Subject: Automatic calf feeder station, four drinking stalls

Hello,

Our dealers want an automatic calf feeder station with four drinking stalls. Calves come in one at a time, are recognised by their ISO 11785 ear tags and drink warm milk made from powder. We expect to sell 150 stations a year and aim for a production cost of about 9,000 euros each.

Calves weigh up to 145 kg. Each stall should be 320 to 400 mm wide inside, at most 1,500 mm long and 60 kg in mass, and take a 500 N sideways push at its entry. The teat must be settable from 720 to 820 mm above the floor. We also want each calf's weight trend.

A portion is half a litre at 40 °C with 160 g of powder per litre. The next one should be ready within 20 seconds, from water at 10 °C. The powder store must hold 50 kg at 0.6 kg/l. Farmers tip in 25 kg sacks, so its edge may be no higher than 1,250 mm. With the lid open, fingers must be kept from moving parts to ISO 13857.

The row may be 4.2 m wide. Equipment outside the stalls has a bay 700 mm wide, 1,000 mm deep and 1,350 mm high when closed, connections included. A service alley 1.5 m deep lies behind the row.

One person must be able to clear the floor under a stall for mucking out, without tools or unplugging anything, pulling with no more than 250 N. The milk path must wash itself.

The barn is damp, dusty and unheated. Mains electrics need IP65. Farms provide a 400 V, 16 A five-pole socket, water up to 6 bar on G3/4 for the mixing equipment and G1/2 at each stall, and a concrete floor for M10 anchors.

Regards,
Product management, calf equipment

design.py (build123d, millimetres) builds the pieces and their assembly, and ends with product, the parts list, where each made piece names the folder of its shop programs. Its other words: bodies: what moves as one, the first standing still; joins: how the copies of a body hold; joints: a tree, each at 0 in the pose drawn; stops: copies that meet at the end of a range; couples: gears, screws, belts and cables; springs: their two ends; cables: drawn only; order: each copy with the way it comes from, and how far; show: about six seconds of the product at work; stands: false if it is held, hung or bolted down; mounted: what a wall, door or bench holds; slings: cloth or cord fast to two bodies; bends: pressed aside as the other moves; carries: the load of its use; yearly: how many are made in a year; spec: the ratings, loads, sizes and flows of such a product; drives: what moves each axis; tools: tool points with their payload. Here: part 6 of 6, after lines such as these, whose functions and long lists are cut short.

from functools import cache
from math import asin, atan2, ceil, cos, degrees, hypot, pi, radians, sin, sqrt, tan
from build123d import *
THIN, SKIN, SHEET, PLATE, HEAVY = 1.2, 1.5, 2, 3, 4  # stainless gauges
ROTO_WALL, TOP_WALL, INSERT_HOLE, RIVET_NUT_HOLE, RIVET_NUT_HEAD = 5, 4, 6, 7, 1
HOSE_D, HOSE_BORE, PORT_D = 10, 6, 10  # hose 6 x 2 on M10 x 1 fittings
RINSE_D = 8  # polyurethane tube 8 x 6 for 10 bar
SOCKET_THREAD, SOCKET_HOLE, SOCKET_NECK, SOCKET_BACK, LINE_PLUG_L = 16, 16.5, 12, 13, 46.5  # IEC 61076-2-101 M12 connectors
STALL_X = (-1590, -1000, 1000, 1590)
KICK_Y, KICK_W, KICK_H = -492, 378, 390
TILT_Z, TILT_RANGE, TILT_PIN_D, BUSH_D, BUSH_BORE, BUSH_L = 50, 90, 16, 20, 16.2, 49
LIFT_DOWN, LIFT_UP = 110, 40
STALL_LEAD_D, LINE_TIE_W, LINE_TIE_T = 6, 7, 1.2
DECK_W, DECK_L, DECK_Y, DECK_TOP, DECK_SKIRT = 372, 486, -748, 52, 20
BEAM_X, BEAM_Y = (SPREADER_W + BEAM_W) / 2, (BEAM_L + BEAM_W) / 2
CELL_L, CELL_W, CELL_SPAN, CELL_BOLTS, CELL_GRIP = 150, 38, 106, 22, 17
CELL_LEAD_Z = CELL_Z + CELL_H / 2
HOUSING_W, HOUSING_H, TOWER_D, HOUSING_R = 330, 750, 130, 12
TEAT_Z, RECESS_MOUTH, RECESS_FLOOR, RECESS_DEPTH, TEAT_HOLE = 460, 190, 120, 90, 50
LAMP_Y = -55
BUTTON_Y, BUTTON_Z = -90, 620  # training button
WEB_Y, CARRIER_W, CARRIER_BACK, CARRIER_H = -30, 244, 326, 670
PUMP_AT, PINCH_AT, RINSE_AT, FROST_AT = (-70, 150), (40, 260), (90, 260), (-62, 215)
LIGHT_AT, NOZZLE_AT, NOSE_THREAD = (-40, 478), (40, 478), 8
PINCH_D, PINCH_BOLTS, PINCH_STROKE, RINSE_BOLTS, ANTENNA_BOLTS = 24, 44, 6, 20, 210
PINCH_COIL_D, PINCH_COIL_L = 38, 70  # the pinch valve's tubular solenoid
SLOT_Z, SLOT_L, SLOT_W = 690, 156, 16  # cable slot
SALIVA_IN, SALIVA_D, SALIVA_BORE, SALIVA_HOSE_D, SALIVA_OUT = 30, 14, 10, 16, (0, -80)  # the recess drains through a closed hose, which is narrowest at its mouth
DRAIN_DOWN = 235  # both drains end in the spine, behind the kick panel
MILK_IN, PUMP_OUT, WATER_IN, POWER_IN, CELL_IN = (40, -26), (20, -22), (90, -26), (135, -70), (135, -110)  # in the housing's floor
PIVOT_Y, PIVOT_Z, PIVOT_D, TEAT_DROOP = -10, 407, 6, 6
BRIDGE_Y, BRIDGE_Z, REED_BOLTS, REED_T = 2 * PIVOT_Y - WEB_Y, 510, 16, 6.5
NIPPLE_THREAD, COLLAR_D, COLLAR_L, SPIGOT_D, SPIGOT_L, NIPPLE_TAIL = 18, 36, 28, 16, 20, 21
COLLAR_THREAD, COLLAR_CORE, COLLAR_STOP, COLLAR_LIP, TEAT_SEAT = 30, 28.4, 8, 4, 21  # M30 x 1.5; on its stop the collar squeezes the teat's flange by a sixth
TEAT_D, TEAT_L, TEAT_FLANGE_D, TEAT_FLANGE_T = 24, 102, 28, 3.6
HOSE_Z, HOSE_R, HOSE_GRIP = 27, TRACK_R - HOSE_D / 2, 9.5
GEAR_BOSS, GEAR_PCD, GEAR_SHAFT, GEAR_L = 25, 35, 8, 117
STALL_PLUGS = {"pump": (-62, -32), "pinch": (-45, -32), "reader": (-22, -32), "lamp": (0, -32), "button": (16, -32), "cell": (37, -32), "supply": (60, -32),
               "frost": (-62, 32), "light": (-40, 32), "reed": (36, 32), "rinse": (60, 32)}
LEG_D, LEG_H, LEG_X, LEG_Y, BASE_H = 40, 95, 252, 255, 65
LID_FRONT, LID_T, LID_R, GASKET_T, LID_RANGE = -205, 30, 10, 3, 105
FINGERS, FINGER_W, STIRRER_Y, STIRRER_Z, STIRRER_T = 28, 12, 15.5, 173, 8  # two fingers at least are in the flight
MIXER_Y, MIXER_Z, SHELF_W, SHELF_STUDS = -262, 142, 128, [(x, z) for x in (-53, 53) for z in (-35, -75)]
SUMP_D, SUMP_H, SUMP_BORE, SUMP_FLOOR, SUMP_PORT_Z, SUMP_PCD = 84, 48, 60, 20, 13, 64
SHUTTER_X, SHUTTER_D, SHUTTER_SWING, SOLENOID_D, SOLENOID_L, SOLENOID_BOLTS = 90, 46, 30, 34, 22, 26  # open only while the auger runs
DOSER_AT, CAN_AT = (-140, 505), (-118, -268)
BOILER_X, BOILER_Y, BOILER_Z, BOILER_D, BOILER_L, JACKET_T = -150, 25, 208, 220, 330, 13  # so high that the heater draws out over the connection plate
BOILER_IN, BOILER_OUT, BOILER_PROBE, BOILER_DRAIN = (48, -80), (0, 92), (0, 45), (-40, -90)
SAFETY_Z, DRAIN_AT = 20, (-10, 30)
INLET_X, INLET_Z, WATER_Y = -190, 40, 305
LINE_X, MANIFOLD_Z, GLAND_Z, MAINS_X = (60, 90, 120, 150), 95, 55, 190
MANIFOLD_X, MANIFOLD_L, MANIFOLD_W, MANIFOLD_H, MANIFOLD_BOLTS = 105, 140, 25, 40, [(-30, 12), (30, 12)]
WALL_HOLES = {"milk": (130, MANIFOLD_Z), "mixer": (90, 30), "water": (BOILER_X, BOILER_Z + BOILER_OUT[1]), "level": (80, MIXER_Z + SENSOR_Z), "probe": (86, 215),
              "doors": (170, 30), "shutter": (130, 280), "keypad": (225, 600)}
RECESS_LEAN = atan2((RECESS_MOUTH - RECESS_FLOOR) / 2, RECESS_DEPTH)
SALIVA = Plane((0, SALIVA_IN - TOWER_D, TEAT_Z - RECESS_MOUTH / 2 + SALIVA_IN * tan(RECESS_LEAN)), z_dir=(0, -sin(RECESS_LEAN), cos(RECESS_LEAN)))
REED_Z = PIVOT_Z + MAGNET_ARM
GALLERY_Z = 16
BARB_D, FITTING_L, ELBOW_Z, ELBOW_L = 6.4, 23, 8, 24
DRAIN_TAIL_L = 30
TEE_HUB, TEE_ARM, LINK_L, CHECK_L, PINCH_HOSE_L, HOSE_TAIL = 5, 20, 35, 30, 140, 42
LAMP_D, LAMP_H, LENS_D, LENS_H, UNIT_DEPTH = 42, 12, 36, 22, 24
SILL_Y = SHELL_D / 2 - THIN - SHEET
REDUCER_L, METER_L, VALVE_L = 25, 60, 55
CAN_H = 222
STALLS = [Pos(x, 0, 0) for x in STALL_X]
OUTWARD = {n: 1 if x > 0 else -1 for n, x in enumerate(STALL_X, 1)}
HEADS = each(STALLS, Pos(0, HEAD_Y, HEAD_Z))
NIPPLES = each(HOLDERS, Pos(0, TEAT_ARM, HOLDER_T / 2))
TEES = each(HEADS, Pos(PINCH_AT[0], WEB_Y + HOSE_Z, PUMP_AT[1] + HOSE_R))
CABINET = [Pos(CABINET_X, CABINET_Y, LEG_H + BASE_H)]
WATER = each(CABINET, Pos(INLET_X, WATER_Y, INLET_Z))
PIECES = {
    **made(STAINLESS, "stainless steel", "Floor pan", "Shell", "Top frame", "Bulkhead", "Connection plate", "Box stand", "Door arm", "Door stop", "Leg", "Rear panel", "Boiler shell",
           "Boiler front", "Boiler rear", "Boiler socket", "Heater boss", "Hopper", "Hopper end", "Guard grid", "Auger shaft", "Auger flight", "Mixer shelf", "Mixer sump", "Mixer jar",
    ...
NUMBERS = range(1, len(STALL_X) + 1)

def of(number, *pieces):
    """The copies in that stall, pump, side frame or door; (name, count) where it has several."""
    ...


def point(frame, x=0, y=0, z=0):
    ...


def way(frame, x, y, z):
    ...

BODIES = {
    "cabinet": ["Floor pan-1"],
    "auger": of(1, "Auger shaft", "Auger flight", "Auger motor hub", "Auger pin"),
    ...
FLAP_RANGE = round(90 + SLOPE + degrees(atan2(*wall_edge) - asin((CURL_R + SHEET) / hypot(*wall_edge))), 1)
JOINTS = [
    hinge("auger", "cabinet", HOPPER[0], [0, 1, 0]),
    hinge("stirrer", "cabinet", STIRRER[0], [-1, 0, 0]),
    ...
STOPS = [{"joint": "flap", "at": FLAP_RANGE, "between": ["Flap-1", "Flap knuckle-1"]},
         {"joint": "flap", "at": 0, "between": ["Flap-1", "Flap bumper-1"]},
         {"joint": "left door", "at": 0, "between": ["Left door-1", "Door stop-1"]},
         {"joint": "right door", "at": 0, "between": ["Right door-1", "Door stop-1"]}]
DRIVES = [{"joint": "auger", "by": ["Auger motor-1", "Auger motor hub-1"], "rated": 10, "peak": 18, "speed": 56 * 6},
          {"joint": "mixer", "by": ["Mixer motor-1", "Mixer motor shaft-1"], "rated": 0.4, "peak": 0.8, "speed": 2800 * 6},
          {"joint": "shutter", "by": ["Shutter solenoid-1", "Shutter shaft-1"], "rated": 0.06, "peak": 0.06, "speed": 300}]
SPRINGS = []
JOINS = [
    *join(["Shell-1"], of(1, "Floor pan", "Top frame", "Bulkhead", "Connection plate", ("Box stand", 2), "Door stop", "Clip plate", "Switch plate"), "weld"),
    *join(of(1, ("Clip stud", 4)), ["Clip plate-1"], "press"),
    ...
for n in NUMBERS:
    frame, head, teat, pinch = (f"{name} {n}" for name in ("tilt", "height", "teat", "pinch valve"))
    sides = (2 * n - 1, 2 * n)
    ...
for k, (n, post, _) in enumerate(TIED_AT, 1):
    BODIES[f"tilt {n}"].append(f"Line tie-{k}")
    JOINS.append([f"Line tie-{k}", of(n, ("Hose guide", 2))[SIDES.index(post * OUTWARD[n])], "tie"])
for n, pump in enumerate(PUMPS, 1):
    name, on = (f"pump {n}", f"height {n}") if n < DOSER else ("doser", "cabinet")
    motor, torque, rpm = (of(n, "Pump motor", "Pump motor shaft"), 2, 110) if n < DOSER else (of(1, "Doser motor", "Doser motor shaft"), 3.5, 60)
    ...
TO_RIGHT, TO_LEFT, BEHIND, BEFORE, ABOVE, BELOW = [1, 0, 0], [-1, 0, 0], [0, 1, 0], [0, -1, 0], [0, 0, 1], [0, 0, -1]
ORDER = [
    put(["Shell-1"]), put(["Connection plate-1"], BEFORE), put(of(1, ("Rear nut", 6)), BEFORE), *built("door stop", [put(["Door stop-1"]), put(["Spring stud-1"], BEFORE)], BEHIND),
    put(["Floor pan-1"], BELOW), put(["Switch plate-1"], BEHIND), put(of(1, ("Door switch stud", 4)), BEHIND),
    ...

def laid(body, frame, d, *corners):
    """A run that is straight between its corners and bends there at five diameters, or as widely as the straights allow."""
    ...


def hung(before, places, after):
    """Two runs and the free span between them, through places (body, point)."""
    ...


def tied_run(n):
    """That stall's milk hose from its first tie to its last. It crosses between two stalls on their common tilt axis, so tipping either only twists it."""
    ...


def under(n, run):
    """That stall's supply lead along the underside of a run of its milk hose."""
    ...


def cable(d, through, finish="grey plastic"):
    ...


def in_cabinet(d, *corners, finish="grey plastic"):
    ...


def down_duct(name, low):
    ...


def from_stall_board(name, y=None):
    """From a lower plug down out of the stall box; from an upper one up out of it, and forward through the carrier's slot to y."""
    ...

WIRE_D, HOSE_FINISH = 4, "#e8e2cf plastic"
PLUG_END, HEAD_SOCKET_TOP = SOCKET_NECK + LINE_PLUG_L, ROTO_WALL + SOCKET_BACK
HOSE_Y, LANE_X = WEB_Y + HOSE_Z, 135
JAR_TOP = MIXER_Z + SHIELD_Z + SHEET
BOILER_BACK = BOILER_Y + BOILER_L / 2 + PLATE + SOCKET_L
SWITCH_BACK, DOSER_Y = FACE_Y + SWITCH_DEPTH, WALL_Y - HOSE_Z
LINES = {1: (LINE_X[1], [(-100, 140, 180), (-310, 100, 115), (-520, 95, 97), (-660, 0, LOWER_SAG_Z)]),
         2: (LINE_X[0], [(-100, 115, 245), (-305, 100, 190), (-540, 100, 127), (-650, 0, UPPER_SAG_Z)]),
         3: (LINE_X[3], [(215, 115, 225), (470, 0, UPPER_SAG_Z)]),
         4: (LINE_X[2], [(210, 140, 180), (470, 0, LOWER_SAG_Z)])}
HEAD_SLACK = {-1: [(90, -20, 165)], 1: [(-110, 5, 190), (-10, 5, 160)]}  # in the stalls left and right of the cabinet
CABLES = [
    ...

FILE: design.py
    # Water, detergent and milk
    *(in_cabinet(HOSE_D, *corners, finish=HOSE_FINISH) for corners in (
        [*((BOILER_X + BOILER_DRAIN[0], BOILER_BACK + SAFETY_Z, z) for z in (BOILER_Z + BOILER_DRAIN[1] - 9, 45)), (-120, 272, 45),
         *((DRAIN_AT[0], y, DRAIN_AT[1]) for y in (272, SILL_Y + 60)), (DRAIN_AT[0], SILL_Y + 60, -BASE_H - 40)],  # open to the drain
        [(INLET_X + 140, WATER_Y, INLET_Z + 3), *((x, y, BOILER_Z + BOILER_IN[1]) for x, y in ((INLET_X + 140, WATER_Y), (BOILER_X + BOILER_IN[0], 255), (BOILER_X + BOILER_IN[0], BOILER_BACK + 6)))],
        [*((BOILER_X, y, WALL_HOLES["water"][1]) for y in (2 * BOILER_Y - BOILER_BACK - 6, -240)), (BOILER_X, MIXER_Y - 18, JAR_TOP + ELBOW_Z), (-48, MIXER_Y - 18, JAR_TOP + ELBOW_Z)],
        [(DOSER_AT[0] - HOSE_R, DOSER_Y, DOSER_AT[1] - HOSE_TAIL), (DOSER_AT[0] - HOSE_R, DOSER_Y, 370), (*CAN_AT, 280), (*CAN_AT, SHEET + CAN_H)],
        [(DOSER_AT[0] + HOSE_R, DOSER_Y, DOSER_AT[1] - HOSE_TAIL), (DOSER_AT[0] + HOSE_R, DOSER_Y, 449), (-122, MIXER_Y + 18, JAR_TOP + ELBOW_Z), (-48, MIXER_Y + 18, JAR_TOP + ELBOW_Z)],
        [*((x, MIXER_Y, MIXER_Z + SUMP_PORT_Z) for x in (SUMP_D / 2 + 6, WALL_HOLES["milk"][0])),
         *((x, y, MANIFOLD_Z) for x, y in ((WALL_HOLES["milk"][0], MIXER_Y), (WALL_HOLES["milk"][0], -140), (-15, -40), (-15, 200), (-38, 255), (-38, SILL_Y - GALLERY_Z), (MANIFOLD_X - MANIFOLD_L / 2 - 6, SILL_Y - GALLERY_Z)))])),
]

for n, head, nipple, stall in zip(NUMBERS, HEADS, NIPPLES, STALLS):
    body, frame, (outlet, sag) = f"height {n}", f"tilt {n}", LINES[n]
    milk_out = laid("cabinet", CABINET[0], HOSE_D, (outlet, SILL_Y + 6, MANIFOLD_Z), (outlet, SILL_Y + 26, MANIFOLD_Z))
    milk_in = laid(body, head, HOSE_D, (*MILK_IN, -26), (*MILK_IN, 25), (MILK_IN[0], HOSE_Y, 75), (MILK_IN[0], HOSE_Y, 104))
    milk_hose = hung(hung(milk_out, [("cabinet", place) for place in sag], tied_run(n)), [(frame, point(stall, *place)) for place in HEAD_SLACK[OUTWARD[n]]], milk_in)
    CABLES += [cable(WIRE_D, laid(body, head, WIRE_D, *corners)) for corners in (
        [*from_stall_board("pump", -75), (-LANE_X, -75, SLOT_Z), (-LANE_X, -75, 230), (-LANE_X, -190, PUMP_AT[1]), *((PUMP_AT[0], y, PUMP_AT[1]) for y in (-190, WEB_Y - SHEET - GEAR_L - 2))],
        [*from_stall_board("pinch", -90), (-LANE_X, -90, SLOT_Z), (-LANE_X, -90, 330), (-LANE_X, -120, PINCH_AT[1]), *((PINCH_AT[0], y, PINCH_AT[1]) for y in (-120, WEB_Y - SHEET - PINCH_COIL_L))],
        [*from_stall_board("reader", -51), (STALL_PLUGS["reader"][0], -51, TEAT_Z + 120)],
        [*from_stall_board("lamp", LAMP_Y), (0, LAMP_Y, HOUSING_H - UNIT_DEPTH)],
        [*from_stall_board("button", BUTTON_Y), (STALL_PLUGS["button"][0], BUTTON_Y, BUTTON_Z), (HOUSING_W / 2 - UNIT_DEPTH, BUTTON_Y, BUTTON_Z)],
        [*from_stall_board("frost"), (FROST_AT[0], 12, 310), (FROST_AT[0], WEB_Y + 3, 280), (FROST_AT[0], WEB_Y + 3, FROST_AT[1] + 26)],
        [*from_stall_board("light"), *((LIGHT_AT[0], y, LIGHT_AT[1]) for y in (14, WEB_Y + 16))],
        [*from_stall_board("reed"), (STALL_PLUGS["reed"][0], BRIDGE_Y + 8, REED_Z), (REED_BOLTS / 2 + 4, BRIDGE_Y + 7, REED_Z)],
        [*from_stall_board("rinse"), (110, 10, 450), (110, 10, 330), (RINSE_AT[0], 10, 300), (RINSE_AT[0], 10, RINSE_AT[1] + 13)])]
    CABLES += [cable(d, laid(body, head, d, *corners), HOSE_FINISH) for d, corners in (
        (RINSE_D, [(*WATER_IN, ROTO_WALL + 6), (*WATER_IN, 30), (RINSE_AT[0], WEB_Y + 14, 80), (RINSE_AT[0], WEB_Y + 14, RINSE_AT[1] - 16)]),
        (RINSE_D, [(RINSE_AT[0], WEB_Y + 14, RINSE_AT[1] + 16), (RINSE_AT[0], WEB_Y + 14, 330), (85, 22, 400), *((NOZZLE_AT[0], y, NOZZLE_AT[1]) for y in (22, WEB_Y + 6))]),
        (HOSE_D, [*((x, HOSE_Y, PUMP_AT[1] - HOSE_R) for x in (PUMP_AT[0] + HOSE_TAIL, PUMP_OUT[0])), (*PUMP_OUT, 30), (*PUMP_OUT, -DRAIN_DOWN)]),  # open to the drain
        (SALIVA_HOSE_D, [*(point(SALIVA.location, 0, 0, -down) for down in (DRAIN_TAIL_L, (SALIVA_OUT[1] - SALIVA.origin.Y) / sin(RECESS_LEAN))), (*SALIVA_OUT, -DRAIN_DOWN)]))]  # open to the drain
    barb = [[f"teat {n}", point(nipple, 0, -down, -NIPPLE_TAIL - ELBOW_Z), way(nipple, 0, 1, 0)] for down in (ELBOW_L + 6, 8)]
    CABLES += [
        cable(HOSE_D, [[body, point(TEES[n - 1], 0, 0, TEE_HUB + PINCH_HOSE_L), ABOVE], *barb], HOSE_FINISH),
        *(cable(d, laid(body, head, d, *from_stall_board(name, place[1]), (*place, SLOT_Z), (*place, HEAD_SOCKET_TOP))) for name, d, place in (("cell", WIRE_D, CELL_IN), ("supply", STALL_LEAD_D, POWER_IN))),
        cable(WIRE_D, hung(laid(body, head, WIRE_D, *((*CELL_IN, ROTO_WALL - PLUG_END - out) for out in (0, 10))),
                           [(frame, point(stall, 120, -110, 170)), (frame, point(stall, 30, -180, 125)), (frame, point(stall, 0, -300, 20))],
                           laid(frame, stall, WIRE_D, (0, KICK_Y + 30, CELL_LEAD_Z), (0, DECK_Y + BEAM_Y, 18), (0, DECK_Y + (CELL_SPAN + CELL_L) / 2, CELL_LEAD_Z)))),
        cable(HOSE_D, milk_hose, "#b4b4b4 plastic"),
        in_cabinet(STALL_LEAD_D, *down_duct(f"stall {n}", 46), (outlet, 262, GLAND_Z), (outlet, SILL_Y - SOCKET_BACK, GLAND_Z)),
        cable(STALL_LEAD_D, [*laid("cabinet", CABINET[0], STALL_LEAD_D, *((outlet, SILL_Y + PLUG_END + out, GLAND_Z) for out in (0, 5))),
                             *under(n, milk_hose[len(milk_out):-len(milk_in)]),
                             *laid(body, head, STALL_LEAD_D, *((*POWER_IN, ROTO_WALL - PLUG_END - out) for out in (5, 0)))]),
    ]


def drinking(n, on):
    return {f"teat {n}": 2 * TEAT_DROOP * on, f"pinch valve {n}": PINCH_STROKE * on}


STALL_GRAMS, CABINET_GRAMS = 50000, 80000
product = {
    "name": "Automatic calf feeder with four drinking stalls",
    "yearly": 150,
    "pieces": PIECES,
    "bodies": BODIES,
    "joins": JOINS,
    "joints": JOINTS,
    "stops": STOPS,
    "couples": [{"follows": "stirrer", "drive": "auger", "ratio": 1 / FINGERS, "between": ["Stirrer wheel-1", "Auger flight-1"]}],
    "bends": [["Door spring-1", "Left door-1"], ["Door spring-1", "Right door-1"]],
    "drives": DRIVES,
    "springs": SPRINGS,
    "slings": [["Lid stay-1", "cabinet", "lid"]],
    # 400 V, 16 A: plug > main switch, which cuts every drive > breaker > contactor > heater (6 kW, 8.7 A, with its own thermostat and cut-out); earth > terminal block > floor stud
    # 230 V, 6 A fuse: the power supply, and guard contactor > a solid-state relay each for the mixer (120 W) and, behind a 1 A fuse, the auger (90 W); both motors have a thermal cut-out
    # 24 V, 15 A: power supply > main board > doser motor (H-bridge, 2 A), a fused M12 line with RS-485 to each stall, and two fused branches
    # 1.25 A fuse > water valve, shutter (MOSFETs); 0.4 A fuse > coils of contactor and relays (MOSFETs), powder sensor, guard
    # Guard: 0.4 A fuse > left door switch > right door switch > coil of the guard contactor, in copper; the controller only reads it
    # 5 V, 0.5 A, made on each board: controller, clock with its backup cell, keypad, water meter, level electrode, the two probes; in a stall the load cell, reed switch, button and frost probe
    # Stall board: pump motor (H-bridge, 2 A), pinch valve (2 A to pull in, 0.33 A to hold), rinse valve, signal lamp, teat light (MOSFETs), tag reader (24 V and a serial line); one lead from a keyed plug to each
    "cables": CABLES,
    "order": ORDER,
    "stands": False,
    "mounted": of(1, ("Shoe", 8), ("Leg", 4)),  # the site's M10 anchors hold the shoes; the cabinet only stands on its legs, and tips at 20 degrees when full
    "carries": [{"on": [f"Mat-{n}"], "newtons": 800} for n in NUMBERS] + [{"on": ["Hopper-1"], "newtons": 490}],  # the forelegs of a 145 kg calf; 50 kg of powder
    "tools": [{"on": f"Teat-{n}", "at": point(NIPPLES[n - 1], 0, 0, TEAT_SEAT + TEAT_L), "payload_kg": 0.02} for n in NUMBERS],  # a teat full of milk
    "spec": {"grams": len(STALL_X) * STALL_GRAMS + CABINET_GRAMS, "volts": 400, "watts": 6500, "hot": {"Heater-1": 80},
             "loads": [{"on": "Deck-1", "newtons": 800, "way": BELOW, "at": point(STALLS[0], 150, DECK_Y - 210, DECK_TOP)},  # one hoof, at an entry corner
                       {"on": "Guard grid-1", "newtons": 250, "way": BELOW}],  # a sack of powder
             "flows": [{"of": "water", "bar": 6, "in": point(WATER[0], 0, SILL_Y - WATER_Y + 20, 0), "out": point(WATER[0], REDUCER_L + METER_L + VALVE_L, 0, 15), "bore": 4},
                       {"of": "milk", "in": point(NIPPLES[0], 0, 3 - ELBOW_L, -NIPPLE_TAIL - ELBOW_Z), "out": point(NIPPLES[0], 0, 0, TEAT_SEAT + TEAT_L - 3), "bore": 3}]},
    "show": [
        {"move": {"lid": LID_RANGE, "flap": FLAP_RANGE, "height 2": -LIFT_DOWN, "shutter": SHUTTER_SWING}, "seconds": 1},  # filling with powder; a head is set for young calves
        {"move": {"auger": 360, "mixer": 720}, "seconds": 1},  # mixing a drink, behind shut doors
        {"move": {"lid": 0, "shutter": 0, "pump 1": -360}, "seconds": 0.8},  # the first stall draws milk for a new calf
        {"move": {"pinch valve 1": PINCH_STROKE}, "seconds": 0.1},
        {"move": {"pump 1": 0, "teat 1": 2 * TEAT_DROOP}, "seconds": 0.4},  # and squirts it into its mouth
        *({"move": {**drinking(n - 1, False), **drinking(n, True)}, "seconds": 0.4} for n in NUMBERS[1:]),  # the others drink in turn
        {"move": {**drinking(NUMBERS[-1], False), "doser": 360, **{f"pump {n}": -360 for n in NUMBERS}}, "seconds": 0.6},  # washing
        {"move": {"latch": 90}, "seconds": 0.3},
        {"move": {"left door": 100, "right door": 100, "tilt 1": TILT_RANGE}, "seconds": 1.5},  # a look at the jar, and mucking out
    ],
}
